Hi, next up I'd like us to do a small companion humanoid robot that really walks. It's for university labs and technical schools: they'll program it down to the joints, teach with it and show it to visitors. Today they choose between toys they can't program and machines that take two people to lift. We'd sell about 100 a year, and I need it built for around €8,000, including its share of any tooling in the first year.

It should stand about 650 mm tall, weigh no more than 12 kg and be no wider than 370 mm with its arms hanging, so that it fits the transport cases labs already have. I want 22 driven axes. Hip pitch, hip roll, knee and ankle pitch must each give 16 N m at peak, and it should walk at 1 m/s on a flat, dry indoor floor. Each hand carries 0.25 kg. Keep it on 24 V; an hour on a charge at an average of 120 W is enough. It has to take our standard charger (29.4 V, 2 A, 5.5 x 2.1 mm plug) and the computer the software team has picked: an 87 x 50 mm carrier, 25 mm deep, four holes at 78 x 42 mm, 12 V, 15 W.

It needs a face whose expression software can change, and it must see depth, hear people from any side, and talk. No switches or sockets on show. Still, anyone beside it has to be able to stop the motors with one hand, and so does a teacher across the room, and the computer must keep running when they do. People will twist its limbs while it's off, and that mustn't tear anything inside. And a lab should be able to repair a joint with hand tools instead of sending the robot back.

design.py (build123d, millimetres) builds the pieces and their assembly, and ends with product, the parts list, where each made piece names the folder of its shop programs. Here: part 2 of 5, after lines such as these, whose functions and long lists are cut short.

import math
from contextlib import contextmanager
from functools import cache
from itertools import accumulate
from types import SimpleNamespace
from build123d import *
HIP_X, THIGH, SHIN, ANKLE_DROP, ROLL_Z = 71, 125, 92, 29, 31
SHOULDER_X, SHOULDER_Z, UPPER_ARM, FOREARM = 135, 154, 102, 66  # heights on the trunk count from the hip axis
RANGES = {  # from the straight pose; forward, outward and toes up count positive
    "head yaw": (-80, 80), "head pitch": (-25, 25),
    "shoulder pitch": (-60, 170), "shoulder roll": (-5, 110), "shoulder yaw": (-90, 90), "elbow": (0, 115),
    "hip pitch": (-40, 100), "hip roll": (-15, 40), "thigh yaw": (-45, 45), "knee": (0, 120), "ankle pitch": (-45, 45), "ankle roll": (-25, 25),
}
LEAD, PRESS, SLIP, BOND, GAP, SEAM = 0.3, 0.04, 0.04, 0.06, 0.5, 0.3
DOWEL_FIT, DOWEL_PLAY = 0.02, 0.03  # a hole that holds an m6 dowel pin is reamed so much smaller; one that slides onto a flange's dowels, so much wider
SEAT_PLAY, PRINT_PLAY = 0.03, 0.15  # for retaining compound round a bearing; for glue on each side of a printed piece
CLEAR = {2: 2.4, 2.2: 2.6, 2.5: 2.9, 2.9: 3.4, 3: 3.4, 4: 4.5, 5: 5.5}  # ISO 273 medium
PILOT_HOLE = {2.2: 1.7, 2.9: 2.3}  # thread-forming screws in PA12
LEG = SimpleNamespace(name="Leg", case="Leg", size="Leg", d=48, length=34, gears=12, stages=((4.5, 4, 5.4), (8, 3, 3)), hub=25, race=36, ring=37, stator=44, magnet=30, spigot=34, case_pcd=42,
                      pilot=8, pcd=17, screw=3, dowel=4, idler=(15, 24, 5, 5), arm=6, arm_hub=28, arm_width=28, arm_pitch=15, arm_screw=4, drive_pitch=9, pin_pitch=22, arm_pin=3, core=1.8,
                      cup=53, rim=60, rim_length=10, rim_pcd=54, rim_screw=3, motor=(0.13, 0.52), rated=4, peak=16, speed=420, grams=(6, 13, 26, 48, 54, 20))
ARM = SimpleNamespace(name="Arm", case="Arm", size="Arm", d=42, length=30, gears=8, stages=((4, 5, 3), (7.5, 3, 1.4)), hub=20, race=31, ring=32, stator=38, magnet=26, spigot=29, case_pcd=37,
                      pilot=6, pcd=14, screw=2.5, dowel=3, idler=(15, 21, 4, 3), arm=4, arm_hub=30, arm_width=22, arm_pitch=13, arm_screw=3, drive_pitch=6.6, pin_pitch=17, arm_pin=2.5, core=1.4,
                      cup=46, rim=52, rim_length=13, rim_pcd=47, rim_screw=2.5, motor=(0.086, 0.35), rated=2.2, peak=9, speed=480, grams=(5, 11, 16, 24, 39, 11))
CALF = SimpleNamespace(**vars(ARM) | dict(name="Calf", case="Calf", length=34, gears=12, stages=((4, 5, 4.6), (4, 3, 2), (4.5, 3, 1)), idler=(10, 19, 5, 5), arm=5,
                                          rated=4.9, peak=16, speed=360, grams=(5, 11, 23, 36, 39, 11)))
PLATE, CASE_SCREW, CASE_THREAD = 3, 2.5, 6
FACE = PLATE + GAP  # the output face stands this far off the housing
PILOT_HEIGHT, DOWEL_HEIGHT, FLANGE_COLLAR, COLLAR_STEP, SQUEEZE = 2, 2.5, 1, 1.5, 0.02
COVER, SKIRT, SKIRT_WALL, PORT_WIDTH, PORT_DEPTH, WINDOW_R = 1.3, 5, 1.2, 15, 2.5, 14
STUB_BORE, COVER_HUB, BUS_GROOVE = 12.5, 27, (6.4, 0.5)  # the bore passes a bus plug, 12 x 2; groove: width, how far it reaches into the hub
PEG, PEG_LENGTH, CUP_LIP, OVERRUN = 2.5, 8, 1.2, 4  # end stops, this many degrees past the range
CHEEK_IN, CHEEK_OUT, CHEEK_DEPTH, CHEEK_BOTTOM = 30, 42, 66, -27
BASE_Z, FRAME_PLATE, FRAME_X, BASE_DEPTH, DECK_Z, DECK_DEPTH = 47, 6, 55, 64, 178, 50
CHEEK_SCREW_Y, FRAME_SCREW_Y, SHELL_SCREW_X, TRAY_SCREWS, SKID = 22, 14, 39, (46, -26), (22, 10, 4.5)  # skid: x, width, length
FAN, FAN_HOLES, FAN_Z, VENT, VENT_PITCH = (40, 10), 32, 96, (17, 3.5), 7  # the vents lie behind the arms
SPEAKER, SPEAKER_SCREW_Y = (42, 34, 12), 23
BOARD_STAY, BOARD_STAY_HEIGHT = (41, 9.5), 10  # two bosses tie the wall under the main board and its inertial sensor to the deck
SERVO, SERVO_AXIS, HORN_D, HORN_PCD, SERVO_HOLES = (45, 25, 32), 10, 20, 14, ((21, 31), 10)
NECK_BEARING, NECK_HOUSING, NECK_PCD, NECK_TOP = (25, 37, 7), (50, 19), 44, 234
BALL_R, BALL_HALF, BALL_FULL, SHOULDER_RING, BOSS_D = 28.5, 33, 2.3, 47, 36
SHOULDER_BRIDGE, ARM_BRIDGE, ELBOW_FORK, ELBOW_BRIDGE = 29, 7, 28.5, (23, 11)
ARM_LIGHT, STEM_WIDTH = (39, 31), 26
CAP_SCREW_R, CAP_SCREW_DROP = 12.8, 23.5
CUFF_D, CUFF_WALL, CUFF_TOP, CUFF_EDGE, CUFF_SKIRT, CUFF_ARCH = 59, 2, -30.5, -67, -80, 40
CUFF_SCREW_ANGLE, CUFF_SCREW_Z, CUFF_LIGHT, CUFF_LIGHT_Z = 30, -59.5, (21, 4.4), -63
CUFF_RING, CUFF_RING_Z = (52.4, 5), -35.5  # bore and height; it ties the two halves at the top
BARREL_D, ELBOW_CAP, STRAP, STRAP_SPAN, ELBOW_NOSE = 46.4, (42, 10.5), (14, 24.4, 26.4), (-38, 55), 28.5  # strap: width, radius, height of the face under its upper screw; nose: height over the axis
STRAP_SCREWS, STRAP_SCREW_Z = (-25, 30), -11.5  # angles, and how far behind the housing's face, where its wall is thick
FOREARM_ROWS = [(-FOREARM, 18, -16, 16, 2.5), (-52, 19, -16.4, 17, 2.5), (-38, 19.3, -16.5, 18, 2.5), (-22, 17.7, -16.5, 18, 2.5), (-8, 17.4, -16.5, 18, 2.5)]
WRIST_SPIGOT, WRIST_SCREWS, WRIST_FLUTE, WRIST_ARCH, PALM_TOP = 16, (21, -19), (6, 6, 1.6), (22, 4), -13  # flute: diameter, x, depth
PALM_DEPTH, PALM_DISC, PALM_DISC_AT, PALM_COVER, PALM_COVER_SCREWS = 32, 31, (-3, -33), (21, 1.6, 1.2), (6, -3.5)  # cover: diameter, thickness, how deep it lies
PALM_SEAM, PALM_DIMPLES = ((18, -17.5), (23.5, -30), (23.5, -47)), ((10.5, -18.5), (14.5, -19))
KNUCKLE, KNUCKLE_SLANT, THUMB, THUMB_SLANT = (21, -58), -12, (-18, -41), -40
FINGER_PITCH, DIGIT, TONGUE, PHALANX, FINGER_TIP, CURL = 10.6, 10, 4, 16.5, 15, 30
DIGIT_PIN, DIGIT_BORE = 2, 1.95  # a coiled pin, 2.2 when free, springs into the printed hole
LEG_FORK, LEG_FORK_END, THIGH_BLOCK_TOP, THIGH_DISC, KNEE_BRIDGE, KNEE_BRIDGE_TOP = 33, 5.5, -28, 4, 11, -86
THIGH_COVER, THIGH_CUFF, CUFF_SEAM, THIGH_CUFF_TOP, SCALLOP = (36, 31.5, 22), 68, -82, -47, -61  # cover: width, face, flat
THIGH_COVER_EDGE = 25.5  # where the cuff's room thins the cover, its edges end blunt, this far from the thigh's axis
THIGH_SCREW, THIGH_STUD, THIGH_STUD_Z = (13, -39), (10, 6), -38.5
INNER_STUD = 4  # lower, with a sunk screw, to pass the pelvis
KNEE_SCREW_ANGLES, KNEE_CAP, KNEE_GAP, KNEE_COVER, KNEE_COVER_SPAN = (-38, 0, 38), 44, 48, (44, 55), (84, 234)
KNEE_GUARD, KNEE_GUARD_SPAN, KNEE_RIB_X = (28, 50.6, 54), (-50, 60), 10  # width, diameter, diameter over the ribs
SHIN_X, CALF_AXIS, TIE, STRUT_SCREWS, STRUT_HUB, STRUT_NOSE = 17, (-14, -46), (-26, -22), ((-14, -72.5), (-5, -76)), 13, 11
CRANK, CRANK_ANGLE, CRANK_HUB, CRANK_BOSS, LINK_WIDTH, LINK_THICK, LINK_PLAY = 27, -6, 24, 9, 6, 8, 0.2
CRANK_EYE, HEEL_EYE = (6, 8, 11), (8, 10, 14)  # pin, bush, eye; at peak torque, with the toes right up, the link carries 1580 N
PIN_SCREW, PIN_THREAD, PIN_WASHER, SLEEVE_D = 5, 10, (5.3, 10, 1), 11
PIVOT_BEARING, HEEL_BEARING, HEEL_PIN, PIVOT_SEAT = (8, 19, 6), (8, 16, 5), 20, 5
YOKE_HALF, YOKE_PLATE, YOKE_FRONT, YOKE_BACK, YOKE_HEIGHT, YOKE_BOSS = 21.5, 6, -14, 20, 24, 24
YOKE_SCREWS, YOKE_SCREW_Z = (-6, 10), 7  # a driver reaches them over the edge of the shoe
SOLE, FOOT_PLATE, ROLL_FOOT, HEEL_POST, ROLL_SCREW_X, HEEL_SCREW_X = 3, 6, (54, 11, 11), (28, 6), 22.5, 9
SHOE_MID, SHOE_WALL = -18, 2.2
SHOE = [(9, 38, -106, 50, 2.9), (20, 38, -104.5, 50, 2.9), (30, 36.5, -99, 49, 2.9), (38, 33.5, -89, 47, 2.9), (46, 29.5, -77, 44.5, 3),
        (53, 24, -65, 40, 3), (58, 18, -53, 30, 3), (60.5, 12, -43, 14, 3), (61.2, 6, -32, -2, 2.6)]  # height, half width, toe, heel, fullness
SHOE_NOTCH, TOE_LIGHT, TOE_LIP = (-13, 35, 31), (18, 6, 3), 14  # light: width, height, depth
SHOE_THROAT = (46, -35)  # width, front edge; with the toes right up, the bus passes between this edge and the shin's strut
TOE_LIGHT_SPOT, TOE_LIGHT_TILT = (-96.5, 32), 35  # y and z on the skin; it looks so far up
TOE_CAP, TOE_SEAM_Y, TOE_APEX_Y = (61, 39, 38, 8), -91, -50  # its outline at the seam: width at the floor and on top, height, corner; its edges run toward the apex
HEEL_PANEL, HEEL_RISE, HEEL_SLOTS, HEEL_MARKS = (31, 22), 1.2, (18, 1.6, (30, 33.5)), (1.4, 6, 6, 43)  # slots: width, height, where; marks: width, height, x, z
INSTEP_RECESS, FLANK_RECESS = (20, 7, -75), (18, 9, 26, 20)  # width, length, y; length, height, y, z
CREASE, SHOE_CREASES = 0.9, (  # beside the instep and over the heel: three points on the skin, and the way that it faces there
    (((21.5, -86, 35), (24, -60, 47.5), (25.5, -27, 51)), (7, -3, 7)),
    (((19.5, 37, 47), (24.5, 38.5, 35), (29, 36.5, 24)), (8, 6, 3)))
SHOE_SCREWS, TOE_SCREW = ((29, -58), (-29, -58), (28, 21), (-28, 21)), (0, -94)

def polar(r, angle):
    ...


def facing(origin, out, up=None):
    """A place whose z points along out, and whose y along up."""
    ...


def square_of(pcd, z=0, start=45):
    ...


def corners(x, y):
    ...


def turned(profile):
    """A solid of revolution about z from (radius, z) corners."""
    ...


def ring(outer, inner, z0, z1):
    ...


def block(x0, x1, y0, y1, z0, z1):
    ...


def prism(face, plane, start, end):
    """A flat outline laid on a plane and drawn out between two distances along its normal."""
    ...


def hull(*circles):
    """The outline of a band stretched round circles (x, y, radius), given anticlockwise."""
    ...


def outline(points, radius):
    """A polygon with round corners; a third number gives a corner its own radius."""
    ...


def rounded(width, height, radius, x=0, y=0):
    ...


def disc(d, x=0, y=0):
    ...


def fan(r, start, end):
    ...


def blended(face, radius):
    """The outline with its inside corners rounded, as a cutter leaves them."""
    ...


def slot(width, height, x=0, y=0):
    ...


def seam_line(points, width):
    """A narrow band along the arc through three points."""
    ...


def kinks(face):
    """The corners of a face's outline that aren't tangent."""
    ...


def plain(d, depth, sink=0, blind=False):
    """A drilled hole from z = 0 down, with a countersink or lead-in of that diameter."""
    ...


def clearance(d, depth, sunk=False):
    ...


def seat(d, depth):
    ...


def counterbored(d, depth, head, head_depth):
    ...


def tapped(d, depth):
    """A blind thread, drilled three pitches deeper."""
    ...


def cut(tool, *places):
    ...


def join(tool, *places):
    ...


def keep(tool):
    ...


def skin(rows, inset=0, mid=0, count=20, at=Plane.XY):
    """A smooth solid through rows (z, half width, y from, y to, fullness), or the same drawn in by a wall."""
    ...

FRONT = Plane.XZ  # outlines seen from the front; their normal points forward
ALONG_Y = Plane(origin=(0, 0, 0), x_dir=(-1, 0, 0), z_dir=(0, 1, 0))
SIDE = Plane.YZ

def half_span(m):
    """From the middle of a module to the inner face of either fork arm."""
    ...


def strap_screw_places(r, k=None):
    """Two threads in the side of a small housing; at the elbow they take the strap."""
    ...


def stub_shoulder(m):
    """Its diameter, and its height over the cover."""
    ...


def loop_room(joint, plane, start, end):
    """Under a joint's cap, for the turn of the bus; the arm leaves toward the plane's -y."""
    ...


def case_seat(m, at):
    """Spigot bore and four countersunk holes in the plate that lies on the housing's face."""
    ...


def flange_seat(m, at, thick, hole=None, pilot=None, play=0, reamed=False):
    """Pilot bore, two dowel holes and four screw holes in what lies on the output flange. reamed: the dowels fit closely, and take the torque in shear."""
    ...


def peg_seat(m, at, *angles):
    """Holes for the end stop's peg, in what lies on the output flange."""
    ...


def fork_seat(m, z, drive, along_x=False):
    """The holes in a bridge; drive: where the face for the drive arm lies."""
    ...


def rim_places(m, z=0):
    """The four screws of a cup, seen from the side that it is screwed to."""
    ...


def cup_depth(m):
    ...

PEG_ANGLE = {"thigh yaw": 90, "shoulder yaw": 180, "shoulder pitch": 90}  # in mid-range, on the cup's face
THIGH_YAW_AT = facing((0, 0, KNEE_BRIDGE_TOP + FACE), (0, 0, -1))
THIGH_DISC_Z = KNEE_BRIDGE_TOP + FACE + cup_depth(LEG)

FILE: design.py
def thigh_screw_places(x):
    return [facing((a, y, THIGH_SCREW[1]), (a, 0, 0)) for a, y in corners(x, THIGH_SCREW[0])]


def make_thigh_bridge():
    span, width = half_span(LEG), LEG.arm_width
    with BuildPart() as bridge:
        with BuildSketch(Plane.XY.offset(THIGH_DISC_Z)):
            Circle(LEG.rim / 2)
            Rectangle(LEG.rim, LEG.d + 1, mode=Mode.INTERSECT)
        extrude(amount=THIGH_DISC)
        with BuildSketch(Plane.XY.offset(THIGH_DISC_Z)):
            Rectangle(width, 2 * span)
        extrude(amount=THIGH_BLOCK_TOP - THIGH_DISC_Z)
        cut(prism(rounded(width - 8, 16, 4.5), Plane.XY, THIGH_DISC_Z, THIGH_BLOCK_TOP))
        cut(clearance(LEG.rim_screw, THIGH_DISC), *rim_places(LEG, THIGH_DISC_Z + THIGH_DISC))
        fork_seat(LEG, -LEG_FORK, -span)
        cut(tapped(2.5, 5), *thigh_screw_places(width / 2))
        cut(plain(4, 4), *thigh_stud_places())
    return bridge.part


def thigh_stud_places(height=0):
    return [facing((way * (LEG.arm_width / 2 + height), 0, THIGH_STUD_Z), (way, 0, 0)) for way in (-1, 1)]


def thigh_stud_profile(inner):
    r, bore, (height, edge) = THIGH_STUD[0] / 2, CLEAR[4] / 2, (INNER_STUD, LEAD) if inner else (THIGH_STUD[1], 1)
    return [(bore, height), (r - edge, height), (r, height - edge), (r, 0), (bore, 0)]


def make_thigh_stud(inner):
    with BuildPart() as stud:
        add(turned(thigh_stud_profile(inner)))
        if inner:
            cut(clearance(4, INNER_STUD, sunk=True), Pos(0, 0, INNER_STUD))
    return stud.part


def make_thigh_shell():
    """The front or rear cover over the fork, with half of the scalloped cuff."""
    width, face, flat = THIGH_COVER
    r, inside, back = THIGH_CUFF / 2, LEG.rim / 2 + 0.2, half_span(LEG) + LEAD
    top, arm = THIGH_DISC_Z + THIGH_DISC, LEG.arm_width / 2 + LEAD
    strip = lambda w: hull((0, SCALLOP - 10, w / 2), (0, 0, w / 2))
    with BuildPart() as shell:
        add(turned([(0, CUFF_SEAM + SEAM), (r - 0.6, CUFF_SEAM + SEAM), (r, CUFF_SEAM + 1), (r, THIGH_CUFF_TOP - 6), (r - 2.4, THIGH_CUFF_TOP), (0, THIGH_CUFF_TOP)]))
        with BuildSketch() as scallops:
            with BuildLine():
                for way in (-1, 1):
                    wave = [(0, SCALLOP + 9), (4, SCALLOP + 7.8), (9, SCALLOP + 2), (14, SCALLOP), (21, SCALLOP + 3), (27, SCALLOP + 10), (30, THIGH_CUFF_TOP + 1)]
                    Spline([(way * x, z) for x, z in wave], tangents=[(way, 0), (way, 2)])
                Line((-30, THIGH_CUFF_TOP + 1), (30, THIGH_CUFF_TOP + 1))
            make_face()
        cut(prism(scallops.face(), FRONT, 0, r + 1))
        with BuildPart(mode=Mode.PRIVATE) as cover:
            add(prism(strip(width), FRONT, back, face))
            chamfer(cover.faces().sort_by(Axis.Y)[0].edges(), (width - flat) / 2 - 0.5)
            fillet([e for e in cover.edges() if e.bounding_box().size.Y < 0.01 and e.center().Y < -back - 1], 3)
            cut(block(-r, r, -r, 0, SCALLOP - 1, CUFF_SEAM - 20))
            cut(ring(2 * r + 9, 2 * r - 1, SCALLOP - 1, SCALLOP + 12))
            cut(block(-r, r, -THIGH_COVER_EDGE, 0, SCALLOP - 1, top + LEAD))
        add(cover.part)
        for way in (-1, 1):
            join(prism(rounded(14, 10, 2, -THIGH_SCREW[0] - 2, THIGH_SCREW[1] + 0.5), SIDE, way * (LEG.arm_width / 2), way * (width / 2 - 0.2)))
            join(block(way * arm, way * (width / 2 - 0.2), -back - 1, -THIGH_SCREW[0] - 4, THIGH_SCREW[1] - 4.5, THIGH_SCREW[1] + 5.5))
        cut(turned([(0, CUFF_SEAM), (r - 2, CUFF_SEAM), (r - 2, SCALLOP - 5), (inside, SCALLOP - 2), (inside, top + LEAD), (0, top + LEAD)]))
        cut(prism(hull((0, top - 10, arm), (0, 0, arm)), FRONT, back - 1, half_span(LEG) + LEG.arm + LEAD) & block(-r, r, -r, 0, top, r))
        cut(prism(slot(8, 56, 0, -24), FRONT, back, face - 1.6))
        loop_room("hip roll", FRONT, back, face - 1.2)
        cut(block(-r - 1, r + 1, -SEAM / 2, r + 1, CUFF_SEAM, r))
        cut(clearance(2.5, 4.5), *[p for p in thigh_screw_places(width / 2) if p.position.Y < 0])
    return shell.part


# ================================================================ knee fork; origin at the knee's centre
KNEE_AT = facing((SHIN_X, 0, 0), (1, 0, 0))
KNEE_FACE = SHIN_X + FACE
KNEE_BRIDGE_Z = THIGH + KNEE_BRIDGE_TOP - KNEE_BRIDGE


def knee_screw_places(r):
    """The middle ones stand on the seam, and hold both halves."""
    spots = [polar(r, 90 * way + angle) for way in (-1, 1) for angle in KNEE_SCREW_ANGLES]
    return [facing((x, y, LEG_FORK), (x, y, 0)) for x, y in spots]


def make_knee_bridge():
    with BuildPart() as bridge:
        with BuildSketch(Plane.XY.offset(KNEE_BRIDGE_Z)):
            Circle(LEG.rim / 2)
            Rectangle(2 * KNEE_FACE, LEG.rim, mode=Mode.INTERSECT)
        extrude(amount=KNEE_BRIDGE)
        flange_seat(LEG, Pos(0, 0, THIGH) * THIGH_YAW_AT, KNEE_BRIDGE)
        peg_seat(LEG, Pos(0, 0, THIGH) * THIGH_YAW_AT, PEG_ANGLE["thigh yaw"])
        fork_seat(LEG, LEG_FORK, KNEE_FACE, True)
        cut(tapped(2.5, 5), *knee_screw_places(LEG.rim / 2))
    return bridge.part


def make_knee_shell():
    """Half of the lower cuff, with the round cap beside the knee."""
    r, top, bottom, inner = THIGH_CUFF / 2, THIGH + CUFF_SEAM - SEAM, KNEE_BRIDGE_Z + 0.2, KNEE_GAP / 2
    arm = LEG.arm_width / 2 + LEAD
    with BuildPart() as shell:
        with BuildPart(mode=Mode.PRIVATE) as cap:
            add(Rot(0, 90, 0) * turned([(0, inner), (KNEE_CAP / 2, inner), (KNEE_CAP / 2, r - 2), (KNEE_CAP / 2 - 6, r + 0.3), (0, r + 0.3)]))
            fillet([e for e in cap.edges().filter_by(GeomType.CIRCLE) if e.center().X > r - 3], 3)
        add(turned([(0, 5), (r, 5), (r, top - 0.7), (r - 0.6, top), (0, top)]))
        cut(prism(outline([(-inner, -10, 0), (inner, -10, 0), (inner, bottom), (-inner, bottom)], 4), FRONT, -r - 1, r + 1))
        cut(prism(outline([(-r - 1, -10, 0), (r + 1, -10, 0), (r + 1, bottom - 4, 0), (18, bottom - 4, 3), (18, 6, 0), (-18, 6, 0), (-18, bottom - 4, 3), (-r - 1, bottom - 4, 0)], 0), SIDE, 0, r + 1))
        add(cap.part)
        cut(turned([(0, bottom - 1), (LEG.rim / 2 + 0.1, bottom - 1), (LEG.rim / 2 + 0.1, LEG_FORK + 3.5), (r - 2, LEG_FORK + 3.5), (r - 2, top + 1), (0, top + 1)]))
        cut(prism(hull((0, 0, arm), (0, top, arm)), SIDE, inner - 5, KNEE_FACE + LEG.arm + LEAD))
        cut(prism(slot(8, top + 8, 0, top / 2), SIDE, inner, r - 1.8))
        loop_room("knee", SIDE.rotated((180, 0, 0)), inner, r - 2.8)
        cut(block(-r - 1, SEAM / 2, -r - 1, r + 1, -r, top + 1))
        cut(counterbored(2.5, 5, 5.2, 1.6), *[p for p in knee_screw_places(r) if p.position.X > -1])
    return shell.part


# ================================================================ shin; origin at the knee's centre, outlines in y and z
CALF_AT = Pos(0, *CALF_AXIS) * Rot(CRANK_ANGLE, 0, 0) * facing((SHIN_X, 0, 0), (1, 0, 0))
LEVER, ANKLE = polar(CRANK, CRANK_ANGLE), (0, -SHIN)
SHIN_OUT = SHIN_X + PLATE
STRUT_PAD = 4.3


def shin_outline():
    with BuildSketch() as sketch:
        Circle(LEG.d / 2 + GAP)
        with Locations(CALF_AXIS):
            Circle(CALF.d / 2 + 1)
        add(hull((*TIE, 4.5), (*CALF_AXIS, 10), (-6, -22, 7), (-8, -8, 9)))
        add(hull((CALF_AXIS[0] - 5, CALF_AXIS[1], 9), (*STRUT_SCREWS[0], STRUT_PAD + GAP), (*STRUT_SCREWS[1], STRUT_PAD + GAP)))
        add(hull((*STRUT_SCREWS[0], STRUT_PAD + GAP), (*ANKLE, STRUT_NOSE / 2 + 3), (*STRUT_SCREWS[1], STRUT_PAD + GAP)))
    return blended(sketch.face(), 3.2)


def shin_screw_places(way):
    """The tie's screw, whose head stands out, and the strut's two, which are sunk."""
    return [facing((way * SHIN_OUT, y, z), (way, 0, 0)) for y, z in (TIE, *STRUT_SCREWS)]


def shin_screw_holes(way):
    tie, *strut = shin_screw_places(way)
    cut(clearance(3, PLATE), tie)
    cut(clearance(3, PLATE, sunk=True), *strut)


def make_shin_drive_plate():
    with BuildPart() as plate:
        add(prism(shin_outline(), SIDE, SHIN_X, SHIN_OUT))
        case_seat(LEG, KNEE_AT)
        case_seat(CALF, CALF_AT)
        cut(seat(STRUT_NOSE, PLATE), facing((SHIN_X, *ANKLE), (-1, 0, 0)))
        shin_screw_holes(1)
    return plate.part


def make_shin_idler_plate():
    """Sits on the hubs of both covers and on the strut's nose."""
    with BuildPart() as plate:
        add(prism(shin_outline(), SIDE, -SHIN_OUT, -SHIN_X))
        for d, spot in ((COVER_HUB, (0, 0)), (stub_shoulder(CALF)[0], CALF_AXIS), (STRUT_NOSE, ANKLE)):
            cut(seat(d, PLATE), facing((-SHIN_X, *spot), (1, 0, 0)))
        shin_screw_holes(-1)
        cut(prism(slot(BUS_GROOVE[0], LEG.d / 2 + 6, 0, -LEG.d / 4 - 2), SIDE, -SHIN_X - 2 * BUS_GROOVE[1], -SHIN_X))  # for the bus
    return plate.part


def tie_profile():
    r = 3.5
    return [(0, SHIN_X), (r - LEAD, SHIN_X), (r, SHIN_X - LEAD), (r, LEAD - SHIN_X), (r - LEAD, -SHIN_X), (0, -SHIN_X)]


def make_shin_tie():
    with BuildPart() as tie:
        add(turned(tie_profile()))
        cut(tapped(3, 8), Pos(0, 0, SHIN_X), Pos(0, 0, -SHIN_X) * Rot(180, 0, 0))
    return tie.part


def make_shin_strut():
    """Joins the two plates below the calf module. Its noses hand the ankle's loads straight to them, and bear the axle."""
    pads, end = [(*p, STRUT_PAD) for p in STRUT_SCREWS], SHIN_X + FACE
    with BuildPart() as strut:
        add(prism(hull(pads[0], (*ANKLE, STRUT_HUB / 2), pads[1]), SIDE, -10, 10))
        add(prism(hull(*pads), SIDE, -SHIN_X, SHIN_X))
        join(plain(STRUT_HUB, 2 * SHIN_X), facing((SHIN_X, *ANKLE), (1, 0, 0)))
        join(plain(STRUT_NOSE - SLIP, 2 * end), facing((end, *ANKLE), (1, 0, 0)))
        cut(seat(PIVOT_BEARING[0], 2 * end), facing((end, *ANKLE), (1, 0, 0)))
        for way in (-1, 1):
            cut(tapped(3, 8), *[facing((way * SHIN_X, *p), (way, 0, 0)) for p in STRUT_SCREWS])
    return strut.part


def make_knee_cover():
    width, d = KNEE_COVER
    wedge = lambda a, b: outline([(0, 0), polar(d, a), polar(d, (a + b) / 2), polar(d, b)], 0)
    with BuildPart() as cover:
        add(Rot(0, 90, 0) * ring(d, LEG.d + 2 * PRINT_PLAY, -width / 2, width / 2))
        fillet([e for e in cover.edges().filter_by(GeomType.CIRCLE) if e.radius > d / 2 - 0.1], 1.2)
        keep(prism(wedge(*KNEE_COVER_SPAN), SIDE, -width, width))
        for way in (-1, 1):
            cut(plain(LEG.d + 1.6, width / 2 - SHIN_X + LEAD), facing((way * width / 2, 0, 0), (way, 0, 0)))
            cut(prism(wedge(196, 260), SIDE, way * (SHIN_X - LEAD), way * width))
            cut(prism(wedge(70, 126), SIDE, way * (SHIN_OUT + 0.2), way * width))
    return cover.part


def make_knee_guard():
    """The ribbed back of the knee."""
    (width, d, ribs), (low, high) = KNEE_GUARD, KNEE_GUARD_SPAN
    with BuildPart() as guard:
        add(prism(fan(d / 2, low, high), SIDE, -width / 2, width / 2))
        for way in (-1, 1):
            add(prism(fan(ribs / 2, low, high), SIDE, way * (KNEE_RIB_X - 1.25), way * (KNEE_RIB_X + 1.25)))
        add(prism(fan(ribs / 2, low, 0), SIDE, -3, 3))
        cut(plain(LEG.d + 2 * PRINT_PLAY, width), facing((width / 2, 0, 0), (1, 0, 0)))
    return guard.part


CRANK_FACE, LINK_SIDE = SHIN_X + FACE, LINK_THICK / 2 + LINK_PLAY
CRANK_PIN = 50


def make_crank(idler):
    """Inner face on z = 0, the pin toward +x. The driven one reaches in to the link with a boss, in which the pin is pressed."""
    pin, _, eye = CRANK_EYE
    reach = 0 if idler else CRANK_FACE - LINK_SIDE
    with BuildPart() as crank:
        add(prism(hull((0, 0, CRANK_HUB / 2), (CRANK, 0, eye / 2)), Plane.XY, 0, CALF.arm))
        if idler:
            cut(seat(CALF.idler[1] + SEAT_PLAY, CALF.arm), Rot(180, 0, 0))  # the bearing is bonded flush with both faces
        else:
            join(plain(CRANK_BOSS, reach), Pos(CRANK, 0, 0))
            flange_seat(CALF, Pos(0, 0, -FACE), CALF.arm, reamed=True)
        cut(seat(pin + 0.05 if idler else pin - DOWEL_FIT, CALF.arm + reach), Pos(CRANK, 0, -reach) * Rot(180, 0, 0))
    return crank.part


LINK_LENGTH = math.dist(CALF_AXIS, ANKLE)
LINK_EYES = ((0, CRANK_EYE), (LINK_LENGTH, HEEL_EYE))


def make_ankle_link():
    with BuildPart() as link:
        with BuildSketch() as sketch:
            add([disc(eye, x) for x, (_, _, eye) in LINK_EYES])
            with Locations((LINK_LENGTH / 2, 0)):
                Rectangle(LINK_LENGTH, LINK_WIDTH)
            fillet(kinks(sketch.face()), 4)
        extrude(amount=LINK_THICK)
        for x, (_, bush, _) in LINK_EYES:
            cut(seat(bush, LINK_THICK), Pos(x, 0, LINK_THICK))
    return link.part


PIVOT_FACE = YOKE_HALF + PIVOT_SEAT


def link_pin_profile():
    """The ankle's axle and the heel's pin; it is short of the washers, so that its screws clamp what lies between them."""
    r, end = (HEEL_EYE[0] - SLIP / 2) / 2, PIVOT_FACE - 0.1
    return [(0, end), (r - LEAD, end), (r, end - LEAD), (r, LEAD - end), (r - LEAD, -end), (0, -end)]


def make_link_pin():
    end = link_pin_profile()[0][1]
    with BuildPart() as pin:
        add(turned(link_pin_profile()))
        cut(tapped(PIN_SCREW, PIN_THREAD), Pos(0, 0, end), Pos(0, 0, -end) * Rot(180, 0, 0))
    return pin.part


def sleeve_profile(heel):
    """Keeps the link in the middle of its pin."""
    d, pin, end = (SLEEVE_D, HEEL_EYE[0], YOKE_HALF) if heel else (CRANK_BOSS, CRANK_EYE[0], CRANK_FACE)
    r, bore = d / 2, pin / 2 + 0.05
    return [(bore, end), (r - LEAD, end), (r, end - LEAD), (r, LINK_SIDE), (bore, LINK_SIDE)]


def make_sleeve(heel):
    return turned(sleeve_profile(heel))


# ================================================================ ankle yoke; origin on the roll axis, under the ankle
ANKLE_ROLL_AT = facing((0, YOKE_FRONT - FACE, 0), (0, 1, 0), (1, 0, 0))
YOKE_SCREW_GRIP = 8


def make_yoke_block():
    """One reamed bore takes the flange's pilot in front and the heel bearing's pin behind, which is bonded with retaining compound."""
    length = YOKE_BACK - YOKE_FRONT
    with BuildPart() as yoke:
        add(prism(rounded(2 * YOKE_HALF, YOKE_HEIGHT, 2), ALONG_Y, YOKE_FRONT, YOKE_BACK))
        flange_seat(LEG, ANKLE_ROLL_AT, length, counterbored(LEG.screw, length, 6, length - YOKE_SCREW_GRIP), play=SEAT_PLAY)
        cut(tapped(4, 8.2), *yoke_screw_places(YOKE_HALF))
    return yoke.part


def yoke_screw_places(x):
    return [facing((way * x, y, YOKE_SCREW_Z), (way, 0, 0)) for way in (-1, 1) for y in YOKE_SCREWS]


def make_yoke_plate(side):
    """Upright with the pivot's bearing, and the heel lever; x is rearward, y up, and the inner face lies on z = 0."""
    pin, outside, inner = (LEVER[0], ANKLE_DROP + LEVER[1]), PIVOT_BEARING[1], Pos(0, ANKLE_DROP) * Rot(180, 0, 0)
    with BuildPart() as plate:
        with BuildSketch() as sketch:
            add(hull((YOKE_SCREWS[0], 0, 6), (YOKE_SCREWS[1], 0, 6), (0, ANKLE_DROP, YOKE_BOSS / 2)))
            add(hull((0, ANKLE_DROP, 9), (*pin, HEEL_EYE[2] / 2)))
            fillet(kinks(sketch.face()), 5)
        extrude(amount=YOKE_PLATE)
        cut(seat(outside + SEAT_PLAY, PIVOT_SEAT), inner)
        cut(plain(outside - 2, YOKE_PLATE), inner)
        cut(clearance(4, YOKE_PLATE, sunk=True), *[Pos(y, YOKE_SCREW_Z, YOKE_PLATE) for y in YOKE_SCREWS])
        cut(plain(HEEL_EYE[0], YOKE_PLATE), Pos(*pin, YOKE_PLATE))
        cut(plain(PIN_WASHER[1] + GAP, YOKE_PLATE - PIVOT_SEAT), Pos(*pin, YOKE_PLATE))
        if side < 0:
            mirror(about=Plane.XY, mode=Mode.REPLACE)
    return plate.part


# ================================================================ foot; origin on the floor, under the ankle
FOOT_TOP = SOLE + FOOT_PLATE
MOUNT_FACE = YOKE_FRONT - GAP
MOUNT_SCREWS = [(way * ROLL_SCREW_X, MOUNT_FACE - ROLL_FOOT[1] / 2) for way in (-1, 1)]
HEEL_SCREWS = [(way * HEEL_SCREW_X, YOKE_BACK + 1 + HEEL_POST[1] / 2) for way in (-1, 1)]
HEEL_TAB, HEEL_TAB_DEPTH = 32, 3.5
TOE_LIGHT_AT = facing((0, *TOE_LIGHT_SPOT), (0, *polar(1, 180 - TOE_LIGHT_TILT)))
TOE_LEDS_AT = TOE_LIGHT_AT * Pos(0, 0, -TOE_LIGHT[2]) * Rot(180, 0, 0)


def make_roll_mount():
    width, thick, height = ROLL_FOOT
    with BuildPart() as mount:
        with BuildSketch() as sketch:
            with Locations((0, ROLL_Z)):
                Circle(LEG.d / 2 + GAP)
            with Locations((0, FOOT_TOP + height / 2)):
                Rectangle(width, height)
            with Locations((0, 0)):
                Rectangle(width, 2 * FOOT_TOP, mode=Mode.SUBTRACT)
        add(prism(blended(sketch.face(), 3.2), ALONG_Y, MOUNT_FACE - thick, MOUNT_FACE), mode=Mode.REPLACE)
        cut(plain(LEG.d + 0.2, thick - PLATE), facing((0, MOUNT_FACE - thick, ROLL_Z), (0, -1, 0)))
        cut(block(-width, width, MOUNT_FACE - thick, MOUNT_FACE - PLATE, FOOT_TOP + height - 1, 2 * ROLL_Z))
        cut(block(-12, 12, MOUNT_FACE - thick, MOUNT_FACE - PLATE, 0, ROLL_Z))
        case_seat(LEG, Pos(0, 0, ROLL_Z) * ANKLE_ROLL_AT)
        cut(tapped(4, 6), *[facing((x, y, FOOT_TOP), (0, 0, -1)) for x, y in MOUNT_SCREWS])
    return mount.part


def make_heel_post():
    width, thick = HEEL_POST
    with BuildPart() as post:
        add(prism(hull((-width / 2 + 1, FOOT_TOP + 1, 1), (width / 2 - 1, FOOT_TOP + 1, 1), (0, ROLL_Z, 12)), ALONG_Y, YOKE_BACK + 1, YOKE_BACK + 1 + thick))
        cut(seat(HEEL_BEARING[1] + SEAT_PLAY, HEEL_BEARING[2]), facing((0, YOKE_BACK + 1, ROLL_Z), (0, -1, 0)))
        cut(plain(HEEL_BEARING[1] - 2, thick), facing((0, YOKE_BACK + 1, ROLL_Z), (0, -1, 0)))
        cut(tapped(3, 7), *[facing((x, y, FOOT_TOP), (0, 0, -1)) for x, y in HEEL_SCREWS])
    return post.part


def foot_outline():
    _, half, toe, heel, _ = SHOE[0]
    with BuildSketch() as sketch:
        with BuildLine():
            right = [(0, toe), (21, toe + 6.5), (32, toe + 25), (half, SHOE_MID), (34, heel - 25), (23, heel - 6.5), (0, heel)]
            for way in (-1, 1):
                ends = [(way * x, y) for x, y in right]
                arc = TangentArc(ends[0], ends[1], tangent=(way, 0))
                for a, b in zip(ends[1:], ends[2:]):
                    arc = TangentArc(a, b, tangent=arc % 1) if b != ends[-1] else TangentArc(b, a, tangent=(way, 0))
        make_face()
    return sketch.face()


def make_foot_plate():
    with BuildPart() as plate:
        add(prism(foot_outline(), Plane.XY, SOLE, FOOT_TOP))
        cut(block(-HEEL_TAB / 2, HEEL_TAB / 2, SHOE[0][3] - HEEL_TAB_DEPTH, SHOE[0][3] + 1, SOLE, FOOT_TOP))
        for width, length, y in ((26, 42, -34), (36, 22, -74), (44, 24, 4)):
            cut(prism(rounded(width, length, 3, 0, y), Plane.XY, SOLE, FOOT_TOP))
        under = lambda spots: [facing((x, y, SOLE), (0, 0, -1)) for x, y in spots]
        cut(clearance(4, FOOT_PLATE, sunk=True), *under(MOUNT_SCREWS))
        cut(clearance(3, FOOT_PLATE, sunk=True), *under(HEEL_SCREWS))
        cut(counterbored(2.9, FOOT_PLATE, 6, 3), *under([*SHOE_SCREWS, TOE_SCREW]))
        cut(tapped(2, 4.5), facing((0, SHOE[0][3] - HEEL_TAB_DEPTH, SOLE + FOOT_PLATE / 2), (0, 1, 0)))
    return plate.part


def make_sole():
    with BuildPart() as sole:
        add(prism(foot_outline(), Plane.XY, 0, SOLE))
        for d, spots in ((6, [*SHOE_SCREWS, TOE_SCREW]), (8, HEEL_SCREWS), (10, MOUNT_SCREWS)):  # the screws come out through the sole
            cut(plain(d, SOLE), *[Pos(x, y, SOLE) for x, y in spots])
    return sole.part


@cache
def shoe_skin(inset=0):
    return skin([(SHOE[0][0] - 2 * bool(inset), *SHOE[0][1:]), *SHOE[1:]], inset, SHOE_MID, 18)


def toe_window(grow=0):
    """It narrows inward, so that cap and shoe both meet the seam with their full wall."""
    bottom, top, z, corner = TOE_CAP
    right = [(bottom / 2 + grow, 0, 0), (top / 2 + grow, z + grow, corner + grow)]
    rim = FRONT.offset(-TOE_SEAM_Y) * outline([*right, *[(-x, *more) for x, *more in right[::-1]]], 0).outer_wire()
    return Solid.make_loft([rim.scale(size, about=(0, TOE_APEX_Y, FOOT_TOP)) for size in (0.6, 1.6)], ruled=True)

def crease(points, out, side):
    """A narrow groove that stands square to the skin."""
    *points, out = [Vector(side * x, y, z) for x, y, z in (*points, out)]
    plane = Plane(points[1], z_dir=out)
    return prism(seam_line([tuple(plane.to_local_coords(p))[:2] for p in points], CREASE), plane, -10, 5)


def toe_light_slot(grow=0):
    width, height, depth = TOE_LIGHT
    return prism(slot(width + 2 * grow, height + 2 * grow), Plane(TOE_LIGHT_AT), -depth - 3 * bool(grow), 5)


def screw_boss(spots, reach):
    """Bosses on the foot plate, tied to the nearest wall."""
    for x, y in spots:
        join(prism(hull((x, y, 3.5), (x + reach[0] * math.copysign(1, x), y + reach[1], 3.5)), Plane.XY, FOOT_TOP, FOOT_TOP + 10) & shoe_skin(SHOE_WALL / 2))
        cut(plain(PILOT_HOLE[2.9], 8.5), facing((x, y, FOOT_TOP), (0, 0, -1)))


def make_shoe():
    front, back, z = SHOE_NOTCH
    heel, (slot_width, slot_height, slots), (mark_width, mark_height, mark_x, mark_z) = SHOE[0][3], HEEL_SLOTS, HEEL_MARKS
    panel = lambda grow: prism(rounded(HEEL_PANEL[0] + grow, 60 + grow, 7, 0, HEEL_PANEL[1] + 30), ALONG_Y, back - 1, heel + 3)
    recesses = [prism(slot(*INSTEP_RECESS[:2], 0, INSTEP_RECESS[2]), Plane.XY, 30, 60), prism(slot(*FLANK_RECESS), SIDE, -50, 50)]
    creases = [crease(points, out, side) for points, out in SHOE_CREASES for side in (-1, 1)]
    with BuildPart() as shoe:
        add(shoe_skin())
        for tool in (panel(0.8) - panel(-0.8), *recesses, *creases):
            cut(tool - shoe_skin(0.8))
        add(panel(-0.8) & Pos(0, HEEL_RISE, 0) * shoe_skin())
        cut(shoe_skin(SHOE_WALL))
        for opening in [slot(slot_width, slot_height, 0, height) for height in slots] + [slot(mark_width, mark_height, way * mark_x, mark_z) for way in (-1, 1)]:
            cut(prism(opening, ALONG_Y, back, heel + 3))
        cut(prism(outline([(front - 12, 70, 0), (front + 1, z, 9), (back, z, 6), (back, 70, 0)], 0), SIDE, -50, 50))
        cut(prism(rounded(SHOE_THROAT[0], 60, 8, 0, SHOE_THROAT[1] + 30), Plane.XY, z, 70))
        cut(toe_window(SEAM))
        screw_boss(SHOE_SCREWS, (9, 0))
        join(block(LEAD - HEEL_TAB / 2, HEEL_TAB / 2 - LEAD, heel - HEEL_TAB_DEPTH, heel - 1.2, SOLE + LEAD, FOOT_TOP + 2))
        cut(clearance(2, HEEL_TAB_DEPTH), facing((0, heel, SOLE + FOOT_PLATE / 2), (0, 1, 0)))
    return shoe.part


def make_toe_cap():
    with BuildPart() as cap:
        add(shoe_skin() & toe_window())
        for z in (FOOT_TOP, TOE_LIP):
            cut(block(-40, 40, -120, -60, z, z + 1) - shoe_skin(0.8))
        cut(shoe_skin(SHOE_WALL))
        screw_boss([TOE_SCREW], (0, -12))
        cut(toe_light_slot(PRINT_PLAY))
    return cap.part


def make_toe_light():
    with BuildPart() as lens:
        add(toe_light_slot())
        keep(Pos(0, -0.3, 0) * shoe_skin())
    return lens.part


# ================================================================ shoulder and upper arm; origin at the shoulder's centre
SHOULDER_FACE_X = FRAME_X + FRAME_PLATE + cup_depth(ARM)
SHOULDER_PITCH_AT = facing((SHOULDER_FACE_X - SHOULDER_X, 0, 0), (1, 0, 0))
SHOULDER_ROLL_AT = facing((0, -ARM.length / 2, 0), (0, -1, 0))
SHOULDER_YAW_AT = facing((0, 0, -SHOULDER_BRIDGE - ARM_BRIDGE - FACE), (0, 0, 1), (1, 0, 0))
SHOULDER_FORK = SHOULDER_BRIDGE + ARM_BRIDGE / 2
BOSS_END, BOSS_CABLE, BOSS_SCREW_GRIP, BOSS_NECK = SHOULDER_X - SHOULDER_FACE_X - FACE, (10.6, 6.4), 14, 26.5
BAND_HALF = half_span(ARM) - GAP
BOSS_PEG = PEG_ANGLE["shoulder pitch"] + sum(RANGES["shoulder pitch"]) / 2  # in the straight pose; the right bracket lies turned over, and takes its peg in the other hole


def make_shoulder_bracket():
    """A round collar on the pitch flange that grows into a ring round the roll module."""
    length = BOSS_END - ARM.d / 2 + 2
    with BuildPart() as bracket:
        with BuildSketch() as sketch:
            Circle(SHOULDER_RING / 2)
            with Locations((-BOSS_NECK / 2, 0)):
                Rectangle(BOSS_NECK, BOSS_D)
        add(prism(blended(sketch.face(), 5.2), FRONT, -BAND_HALF, BAND_HALF), mode=Mode.REPLACE)
        join(plain(BOSS_D - 0.4, BOSS_END - BOSS_NECK), facing((-BOSS_END, 0, 0), (-1, 0, 0)))
        cut(seat(ARM.d + 0.2, BAND_HALF + ARM.length / 2), facing((0, BAND_HALF, 0), (0, 1, 0)))
        case_seat(ARM, SHOULDER_ROLL_AT)
        flange_seat(ARM, SHOULDER_PITCH_AT, length, counterbored(ARM.screw, length, 5, length - BOSS_SCREW_GRIP), pilot=PILOT_HEIGHT + GAP)
        cut(plain(5.5, 6), *[facing((SHOULDER_RING / 2, y, z), (1, 0, 0)) for y, z in corners(*polar(ARM.pcd / 2, 45))])  # for the driver
        peg_seat(ARM, SHOULDER_PITCH_AT, BOSS_PEG, -BOSS_PEG)
        floor, width = BOSS_CABLE  # the cable is laid in from behind, and its plug is reached there
        cut(block(-BOSS_END, 0, floor, BAND_HALF, -width / 2, width / 2))
        cut(prism(rounded(2 * BOSS_NECK - 1, PORT_WIDTH, 3.2), ALONG_Y, floor, BAND_HALF) & block(-BOSS_END, 0, 0, BOSS_D, -BOSS_D, BOSS_D))
    return bracket.part


@cache
def ball():
    """The shoulder's ball, a little longer and fuller than a sphere."""
    points = [(BALL_R * c ** (2 / BALL_FULL), math.copysign(BALL_HALF * abs(s) ** (2 / BALL_FULL), s)) for c, s in (polar(1, a) for a in range(-72, 73, 18))]
    with BuildPart() as solid:
        with BuildSketch():
            with BuildLine():
                Spline((0, -BALL_HALF), *points, (0, BALL_HALF), tangents=[(1, 0), (-1, 0)])
                Line((0, BALL_HALF), (0, -BALL_HALF))
            make_face()
        revolve(axis=Axis.Y)
    return Rot(0, 180, 0) * solid.part


def make_shoulder_band():
    with BuildPart() as band:
        add(ball())
        keep(block(-BALL_R - 1, BALL_R + 1, -BAND_HALF, BAND_HALF, -BALL_R - 1, BALL_R + 1))
        cut(prism(disc(SHOULDER_RING + 2 * PRINT_PLAY), FRONT, -BALL_R, BALL_R))
        cut(prism(outline([(-12, -BOSS_D / 2 - 2.2), (-12, BOSS_D / 2 + 2.2), (-17, BOSS_D / 2 + 0.6), (-40, BOSS_D / 2 + 0.6), (-40, -BOSS_D / 2 - 0.6), (-17, -BOSS_D / 2 - 0.6)], 0), FRONT, -BALL_R, BALL_R))
    return band.part


ARM_LIGHT_FLOOR, STEM_FACE = half_span(ARM) + ARM.arm + 1.8, half_span(ARM) + ARM.arm + 3.4
CAP_SCREW_GRIP, LIGHT_LEAD = 2.5, polar(sum(ARM_LIGHT) / 4, -59)


def arm_pocket(top, length):
    """The room for a fork arm that runs toward -y."""
    r, width = ARM.arm_hub / 2 + LEAD, ARM.arm_width + 2 * LEAD
    cut(prism(disc(2 * r), top, -ARM.arm, 0))
    cut(prism(rounded(width, length, 0, 0, -length / 2), top, -ARM.arm, 0))


def make_shoulder_cap(front):
    """Drawn for the front; the rear one is turned about and has a cable way in place of the light."""
    span, outer, inner = half_span(ARM), *ARM_LIGHT
    top = FRONT.offset(span + ARM.arm)
    with BuildPart() as cap:
        add(ball())
        join(prism(outline([(-STEM_WIDTH / 2, -span, 0), (-STEM_WIDTH / 2, -STEM_FACE), (STEM_WIDTH / 2, -STEM_FACE), (STEM_WIDTH / 2, -span, 0)], 5), Plane.XY, -SHOULDER_BRIDGE - 0.3, -8))
        cut(block(-40, 40, -span - 0.1, 40, -40, 40))
        arm_pocket(top, 40)
        if front:
            groove = lambda floor: Rot(90, 0, 0) * ring(outer + 2 * PRINT_PLAY, inner - 2 * PRINT_PLAY, floor, BALL_HALF)
            cut(groove(ARM_LIGHT_FLOOR))
            cut(clearance(2, 4, sunk=True), facing((0, -STEM_FACE, -CAP_SCREW_DROP), (0, -1, 0)))
            x, z = LIGHT_LEAD
            lead = lambda depth: prism(slot(3, 20, x, z - 8.5), top, -1, depth)
            cut(lead(1.5))
            cut(lead(3) & groove(span))  # the lead's way lies open to the light where it crosses under it
        else:
            cut(prism(slot(8, 44, 0, -18), top, -1, 2.2))
            loop_room("shoulder roll", top, -1, 3.6)
            cut(counterbored(2, 14, 4.4, 14 - CAP_SCREW_GRIP), facing((0, -span - ARM.arm - 14, CAP_SCREW_R), (0, -1, 0)))
    return cap.part


def make_shoulder_light():
    with BuildPart() as lens:
        add(Rot(90, 0, 0) * ring(*ARM_LIGHT, ARM_LIGHT_FLOOR + 1, BALL_HALF))
        keep(Pos(0, -0.5, 0) * ball())
    return lens.part


def make_shoulder_bridge():
    span = half_span(ARM)
    with BuildPart() as bridge:
        add(prism(rounded(ARM.arm_width, 2 * span, 0), Plane.XY, -SHOULDER_BRIDGE - ARM_BRIDGE, -SHOULDER_BRIDGE))
        flange_seat(ARM, SHOULDER_YAW_AT, ARM_BRIDGE)
        peg_seat(ARM, SHOULDER_YAW_AT, PEG_ANGLE["shoulder yaw"])
        fork_seat(ARM, -SHOULDER_FORK, -span)
    return bridge.part


ELBOW_BRIDGE_TOP = -SHOULDER_BRIDGE - ARM_BRIDGE - FACE - cup_depth(ARM)
ELBOW_RIM_AT = facing((0, 0, ELBOW_BRIDGE_TOP - PLATE), (0, 0, -1), (1, 0, 0))


def make_elbow_bridge():
    span, (wide, narrow) = half_span(ARM), ELBOW_BRIDGE
    with BuildPart() as bridge:
        with BuildSketch(Plane.XY.offset(ELBOW_BRIDGE_TOP)):
            Circle(ARM.rim / 2)
            Rectangle(2 * span, 2 * wide, mode=Mode.INTERSECT)
        extrude(amount=-PLATE)
        with BuildSketch(Plane.XY.offset(ELBOW_BRIDGE_TOP)):
            Rectangle(2 * span, 2 * narrow)
        extrude(amount=-ARM_BRIDGE)
        cut(clearance(ARM.rim_screw, PLATE, sunk=True), *[ELBOW_RIM_AT * p for p in rim_places(ARM)])
        fork_seat(ARM, ELBOW_FORK - UPPER_ARM, span, True)
    return bridge.part


def arm_cuff_screws(r):
    return [facing((x, y, CUFF_SCREW_Z), (x, y, 0)) for x, y in corners(*polar(r, 90 - CUFF_SCREW_ANGLE))]


def cuff_light_slot(grow=0):
    return prism(slot(CUFF_LIGHT[0] + 2 * grow, CUFF_LIGHT[1] + 2 * grow, 0, CUFF_LIGHT_Z), FRONT, 0, CUFF_D)


def make_arm_cuff():
    """The front or rear half; its sides hang down over the elbow's fork."""
    r, inside = CUFF_D / 2, CUFF_D / 2 - CUFF_WALL
    with BuildPart() as cuff:
        add(turned([(inside, CUFF_SKIRT), (r - 1, CUFF_SKIRT), (r, CUFF_EDGE), (r, CUFF_TOP - 3), (r - 0.8, CUFF_TOP), (inside - 0.6, CUFF_TOP), (inside, CUFF_TOP - 2)]))
        fillet(cuff.edges().filter_by(GeomType.CIRCLE).filter_by(lambda e: e.radius > r - 0.1), 3)
        join(plain(8, 2.5) & Pos(0, 0, -inside - 1) * Rot(90, 0, 0) * ring(2 * r, ARM.rim, -5, 5), *[p for p in arm_cuff_screws(inside + 1) if p.position.Y < 0])
        cut(prism(rounded(CUFF_ARCH + 4, 40, 9, 0, CUFF_EDGE - 20), FRONT, 0, r + 1))
        cut(block(-r - 1, r + 1, -SEAM / 2, r + 1, CUFF_SKIRT - 1, 0))
        cut(cuff_light_slot(PRINT_PLAY))
        cut(counterbored(2, 4, 4.4, 1.2), *[p for p in arm_cuff_screws(r) if p.position.Y < 0])
        cut(clearance(2, CUFF_WALL + 1, sunk=True), cuff_ring_screws(r)[0])
    return cuff.part


def cuff_ring_screws(r):
    return [facing((0, way * r, CUFF_RING_Z), (0, way, 0)) for way in (-1, 1)]


def cuff_ring_profile():
    r, bore, half = CUFF_D / 2 - CUFF_WALL, CUFF_RING[0] / 2, CUFF_RING[1] / 2
    return [(bore, CUFF_RING_Z + half), (r, CUFF_RING_Z + half), (r, CUFF_RING_Z - half), (bore, CUFF_RING_Z - half)]


def make_cuff_ring():
    with BuildPart() as hoop:
        add(turned(cuff_ring_profile()))
        cut(plain(2, 2), *cuff_ring_screws(CUFF_D / 2 - CUFF_WALL))
    return hoop.part


def make_cuff_light(led=False):
    inside = CUFF_D / 2 - CUFF_WALL
    with BuildPart() as lens:
        add(ring(2 * inside, 2 * inside - 2, CUFF_SKIRT, 0) if led else ring(CUFF_D + 0.8, 2 * inside, CUFF_SKIRT, 0))
        keep(cuff_light_slot(-0.3 * led))
    return lens.part


# ================================================================ forearm; origin at the elbow's centre
ELBOW_AT = facing((ARM.length / 2, 0, 0), (1, 0, 0), (0, 0, -1))


def make_elbow_cap():
    """Drawn like a fork arm: inner face toward z = 0, the arm leaving toward -y."""
    d, height = ELBOW_CAP
    with BuildPart() as cap:
        add(turned([(0, GAP), (d / 2, GAP), (d / 2, height - 4), (d / 2 - 5, height - 0.6), (d / 2 - 7, height - 0.6), (d / 2 - 7.6, height), (0, height)]))
        fillet([e for e in cap.edges().filter_by(GeomType.CIRCLE) if e.radius > d / 2 - 5.1 and e.center().Z > 1], 2.5)
        arm_pocket(Plane.XY.offset(ARM.arm), d)
        cut(prism(slot(8, d, 0, 4 - d / 2), Plane.XY, 0, ARM.arm + 2.2))
        loop_room("elbow", Plane.XY, ARM.arm, ARM.arm + 3.6)
        cut(counterbored(2, height - ARM.arm, 4.4, height - ARM.arm - CAP_SCREW_GRIP), Pos(0, CAP_SCREW_R, height))
    return cap.part


def strap_screws():
    return [ELBOW_AT * strap_screw_places(r, k)[0] for k, r in enumerate(STRAP[1:])]


def make_elbow_strap():
    """Lies on the module's housing, in a window of the barrel. Its nose meets the bridge behind straight, so the stop's force stays in metal."""
    (width, r, rise), (low, high), upper = STRAP, STRAP_SPAN, STRAP_SCREWS[1]
    nose = [tuple(Vector(ELBOW_BRIDGE[1], z).rotate(Axis.Z, -OVERRUN))[:2] for z in (ELBOW_NOSE, ARM.d / 2 - 3)]
    facet = [polar(rise / math.cos(math.radians(a)), upper + a) for a in (-9, 20)]
    with BuildPart() as strap:
        with BuildSketch() as sketch:
            add(fan(r, low, high))
            add(outline([(0, 0, 0), (*polar(r, -3), 0), (*facet[0], 3), (*facet[1], 3), (*nose[0], 1), (*nose[1], 0)], 0))
            Circle(ARM.d / 2, mode=Mode.SUBTRACT)
        add(prism(sketch.face(), SIDE, -width / 2, width / 2), mode=Mode.REPLACE)
        cut(clearance(CASE_SCREW, rise - ARM.d / 2 + 1, sunk=True), *strap_screws())
    return strap.part


def make_forearm():
    """The barrel round the elbow module, and the hollow forearm with the wrist's socket."""
    half, socket, (low, high) = ARM.length / 2 + PLATE, WRIST_SCREWS[0] + 6, STRAP_SPAN
    with BuildPart() as forearm:
        join(plain(BARREL_D, 2 * half), facing((half, 0, 0), (1, 0, 0)))
        fillet(forearm.edges().filter_by(GeomType.CIRCLE), 0.8)
        add(skin(FOREARM_ROWS, count=8))
        cut(skin(FOREARM_ROWS, 2.2, count=8) & block(-20, 20, -20, 20, socket - FOREARM, -10))
        cut(seat(ARM.d + 0.4, half + ARM.length / 2), facing((-half, 0, 0), (-1, 0, 0)))
        case_seat(ARM, ELBOW_AT)
        cut(prism(fan(STRAP[1], low - 1, high + 4), SIDE, -STRAP[0] / 2 - PRINT_PLAY, STRAP[0] / 2 + PRINT_PLAY))
        cut(plain(3, 4), facing((0, 19, -BARREL_D / 2 + 2), (0, 1, 0)))
        cut(seat(WRIST_SPIGOT + LEAD, socket), facing((0, 0, -FOREARM), (0, 0, -1)))
        for side in (FRONT, ALONG_Y):
            cut(prism(rounded(WRIST_ARCH[0], 2 * WRIST_ARCH[1], WRIST_ARCH[1] - GAP, 0, -FOREARM), side, WRIST_SPIGOT / 2 + 2, 20))
        cut(counterbored(2.5, 11, 5.4, 5), facing((0, 18, WRIST_SCREWS[0] - FOREARM), (0, 1, 0)))
    return forearm.part


# ================================================================ hand; origin at the end of the forearm, the thumb toward -x
def wrist_profile():
    r, top, end = WRIST_SPIGOT / 2, WRIST_SCREWS[0] + 4, WRIST_SCREWS[1] - 4
    return [(3, top), (r - GAP, top), (r, top - GAP), (r, 0), (13.5, 0), (14, -GAP), (14, -6), (13.5, -6.5), (12, -6.5), (12, PALM_TOP + GAP), (11.5, PALM_TOP), (r, PALM_TOP), (r, end + GAP), (r - GAP, end), (3, end)]


def make_wrist():
    with BuildPart() as wrist:
        add(turned(wrist_profile()))
        cut(plain(2.5, WRIST_SPIGOT), *[facing((0, WRIST_SPIGOT / 2, z), (0, 1, 0)) for z in WRIST_SCREWS])
        for way in (-1, 1):
            cut(block(-15, 15, way * 12.2, way * 15, -7, 0))
        d, x, depth = WRIST_FLUTE
        cut(plain(d + 0.4, 6.5), *[Pos(a, b, 0) for a, b in corners(x, 12.2 - depth + d / 2)])
    return wrist.part


# A digit's segment hangs along -y from its pin on z. Its tongue has a lug that stops it straight and at CURL.
LUG, LUG_ANGLE = 7.2, 26


def knuckle_room(at):
    """What a joint takes out of the piece above it; at: the pin, with the segment hanging straight."""
    r, half = DIGIT / 2 + LEAD, TONGUE / 2 + 0.2
    cut(prism(disc(2 * r), Plane.XY, -half, half), at)
    cut(prism(fan(LUG + LEAD, 90 - LUG_ANGLE / 2 - CURL, 90 + LUG_ANGLE / 2), Plane.XY, -half, half), at)
    cut(prism(fan(12, 150, 350), Plane.XY, -half, half), at)


def make_digit_segment(tip):
    r, half = DIGIT / 2, TONGUE / 2
    length = FINGER_TIP if tip else PHALANX
    with BuildPart() as segment:
        add(prism(hull((0, -length, 3.6 if tip else r), (0, 0, r)), Plane.XY, -r, r))
        fillet(segment.edges().filter_by(Plane.XY), 1.6 if tip else 1)
        for way in (-1, 1):
            cut(prism(disc(DIGIT + 2 * LEAD), Plane.XY, way * half, way * r))
            cut(prism(fan(12, -38, 226), Plane.XY, way * half, way * r))
        add(prism(fan(LUG, 90 - LUG_ANGLE / 2, 90 + LUG_ANGLE / 2), Plane.XY, -half, half))
        cut(plain(DIGIT_BORE, TONGUE), Pos(0, 0, half))
        if not tip:
            knuckle_room(Pos(0, -PHALANX))
            cut(plain(DIGIT_BORE, DIGIT), Pos(0, -PHALANX, r))
    return segment.part


def knuckle_at(y=0):
    return Pos(KNUCKLE[0], y, KNUCKLE[1]) * FRONT.location * Rot(0, 0, -KNUCKLE_SLANT)


THUMB_AT = Pos(THUMB[0], 0, THUMB[1]) * Rot(0, 0, 180) * FRONT.location * Rot(0, 0, -THUMB_SLANT)
FINGER_ROWS = (-FINGER_PITCH, 0, FINGER_PITCH)


def make_palm():
    half, r = PALM_DEPTH / 2, DIGIT / 2
    with BuildPart() as palm:
        with BuildSketch() as back:
            add(hull((13, -23, 10), (-7, -21, 8), (-13, -31, 7), (-3, -39, 8), (19, -40, 8.5)))
            add(hull((18, -38, 9.4), (*KNUCKLE, r)))
        add(prism(blended(back.face(), 4), FRONT, -half, half), mode=Mode.REPLACE)
        fillet(palm.edges().filter_by(Plane.XZ), 2.4)
        with BuildPart(mode=Mode.PRIVATE) as boss:
            add(prism(disc(PALM_DISC, *PALM_DISC_AT), FRONT, -half - 2, half + 2))
            fillet(boss.edges().filter_by(GeomType.CIRCLE), 1.8)
        add(boss.part)
        cut(prism(disc(DIGIT + 2, *THUMB), FRONT, r, half + 3))
        cut(prism(disc(DIGIT + 2, *THUMB), FRONT, -half - 3, -r))
        cut(prism(fan(22, 196, 345), Plane.XY, -r - LEAD, r + LEAD) - prism(disc(DIGIT), Plane.XY, -r - 1, r + 1), THUMB_AT)
        add(THUMB_AT * prism(hull((0, 0, r), (0, 9, r)), Plane.XY, -r, r))
        for at in (THUMB_AT, *map(knuckle_at, FINGER_ROWS)):
            knuckle_room(at)
        cut(plain(DIGIT_BORE, PALM_DEPTH), knuckle_at(-half), THUMB_AT * Pos(0, 0, half))
        cut(seat(WRIST_SPIGOT + LEAD, 11), Pos(0, 0, PALM_TOP))
        cut(plain(13, 27), Pos(-1, 0, PALM_TOP))
        cut(counterbored(2.5, 11, 5.4, 5), *[facing((0, way * (half + 2), WRIST_SCREWS[1]), (0, way, 0)) for way in (-1, 1)])
        for way in (-1, 1):
            for mark in (seam_line(PALM_SEAM, 0.8), *[disc(2.4, *spot) for spot in PALM_DIMPLES]):
                cut(prism(mark, FRONT, *sorted((way * (half - 0.8), way * (half + 1)))))
        for at in palm_cover_places():
            cut(plain(PALM_COVER[0] + 2 * SEAM, PALM_COVER[2]), at * Pos(0, 0, PALM_COVER[2]))
            cut(plain(PILOT_HOLE[2.2], 5), *[at * p for p in palm_cover_screws(0)])
    return palm.part


def palm_cover_places():
    x, z = PALM_DISC_AT
    return [facing((x, way * (PALM_DEPTH / 2 + 2 - PALM_COVER[2]), z), (0, way, 0)) for way in (-1, 1)]


def palm_cover_screws(z):
    return [Pos(way * PALM_COVER_SCREWS[0], PALM_COVER_SCREWS[1], z) for way in (-1, 1)]


def make_palm_cover():
    d, thick, _ = PALM_COVER
    with BuildPart() as cover:
        add(prism(disc(d), Plane.XY, 0, thick))
        fillet(cover.edges().sort_by(Axis.Z)[-1], 0.6)
        cut(counterbored(2.2, thick, 4.6, thick / 2), *palm_cover_screws(thick))
    return cover.part


# ================================================================ trunk; origin on the hip axis
BASE_TOP, DECK_TOP, FRAME_OUT = BASE_Z + FRAME_PLATE, DECK_Z + FRAME_PLATE, FRAME_X + FRAME_PLATE
BASE_MID, DECK_MID = BASE_Z + FRAME_PLATE / 2, DECK_Z + FRAME_PLATE / 2
YAW_SERVO_AT = Pos(0, 0, DECK_Z - SERVO[2] / 2)
SERVO_SCREWS = [(x, way * SERVO_HOLES[1]) for x in SERVO_HOLES[0] for way in (-1, 1)]
STAY_SPOTS = [(way * BOARD_STAY[0], BOARD_STAY[1]) for way in (-1, 1)]
DECK_CABLE, DECK_SLOT, SIDE_CABLE_Z = (-34, 0), (16, 9), SHOULDER_Z - 31


def frame_screw_places(x):
    return [facing((a, y, z), (a, 0, 0)) for a, y in corners(x, FRAME_SCREW_Y) for z in (BASE_MID, DECK_MID)]


def shell_screw_places(y):
    return [facing((x, b, BASE_MID), (0, b, 0)) for x, b in corners(SHELL_SCREW_X, y)]


def skid_screw_places(out):
    return [facing((way * SKID[0], BASE_DEPTH / 2 + out, BASE_MID), (0, 1, 0)) for way in (-1, 1)]


def fan_screw_places(z):
    return [Pos(x, y, z) for x, y in corners(FAN_HOLES / 2, FAN_HOLES / 2)]


def make_base_plate():
    with BuildPart() as plate:
        add(prism(rounded(2 * FRAME_X, BASE_DEPTH, 3), Plane.XY, BASE_Z, BASE_TOP))
        cut(prism(rounded(SPEAKER[0] + 2, SPEAKER[1] + 2, 6), Plane.XY, BASE_Z, BASE_TOP))
        for way in (-1, 1):
            cut(prism(rounded(18, 16, 3, way * FRAME_X), Plane.XY, BASE_Z, BASE_TOP))
        cut(clearance(4, FRAME_PLATE, sunk=True), *[Pos(x, y, BASE_TOP) for x, y in corners((CHEEK_IN + CHEEK_OUT) / 2, CHEEK_SCREW_Y)])
        cut(clearance(2.9, FRAME_PLATE), *[Pos(x, y, BASE_TOP) for x, y in TRAY_SPOTS])
        cut(plain(3, FRAME_PLATE), *[Pos(x, y, BASE_TOP) for x, y in SPEAKER_SPOTS])
        cut(tapped(3, 7), *[p for p in frame_screw_places(FRAME_X) if p.position.Z < DECK_Z], facing((0, BASE_DEPTH / 2, BASE_MID), (0, 1, 0)), *skid_screw_places(0))
        cut(tapped(3, 5.8), *shell_screw_places(BASE_DEPTH / 2))
    return plate.part


def make_side_plate():
    """Inner face on z = 0; x runs fore and aft, y up."""
    r = ARM.rim / 2
    with BuildPart() as plate:
        add(prism(outline([(-20, BASE_Z), (20, BASE_Z), (r, SIDE_CABLE_Z), (r, DECK_TOP), (-r, DECK_TOP), (-r, SIDE_CABLE_Z)], 3), Plane.XY, 0, FRAME_PLATE))
        cut(prism(disc(FAN[0] - 4, 0, FAN_Z), Plane.XY, 0, FRAME_PLATE))
        cut(plain(3, FRAME_PLATE), *[Pos(0, FAN_Z) * p for p in fan_screw_places(FRAME_PLATE)])
        cut(prism(slot(24, 14, 0, 66), Plane.XY, 0, FRAME_PLATE))
        cut(prism(slot(16, 10, 0, SIDE_CABLE_Z), Plane.XY, 0, FRAME_PLATE))
        cut(prism(disc(28, 0, SHOULDER_Z), Plane.XY, 0, FRAME_PLATE))
        cut(clearance(3, FRAME_PLATE), *[Pos(way * FRAME_SCREW_Y, z, FRAME_PLATE) for way in (-1, 1) for z in (BASE_MID, DECK_MID)])
        cut(clearance(ARM.rim_screw, FRAME_PLATE), *[Pos(0, SHOULDER_Z) * p for p in rim_places(ARM, FRAME_PLATE)])
    return plate.part


def make_deck_plate():
    with BuildPart() as plate:
        add(prism(rounded(2 * FRAME_X, DECK_DEPTH, 3), Plane.XY, DECK_Z, DECK_TOP))
        cut(prism(disc(NECK_BEARING[0] + 1), Plane.XY, DECK_Z, DECK_TOP))
        cut(prism(slot(*DECK_SLOT, *DECK_CABLE), Plane.XY, DECK_Z, DECK_TOP))
        cut(clearance(2, FRAME_PLATE, sunk=True), *[Pos(x, y, DECK_TOP) for x, y in SERVO_SCREWS])
        cut(clearance(3, FRAME_PLATE), *square_of(NECK_PCD, DECK_TOP))
        cut(clearance(2.9, FRAME_PLATE), *[Pos(x, y, DECK_TOP) for x, y in STAY_SPOTS])
        cut(tapped(3, 7), *[p for p in frame_screw_places(FRAME_X) if p.position.Z > DECK_Z])
    return plate.part


TRAY_SPOTS = [(way * TRAY_SCREWS[0], TRAY_SCREWS[1]) for way in (-1, 1)]
SPEAKER_SPOTS = [(way * 12, way * SPEAKER_SCREW_Y) for way in (-1, 1)]
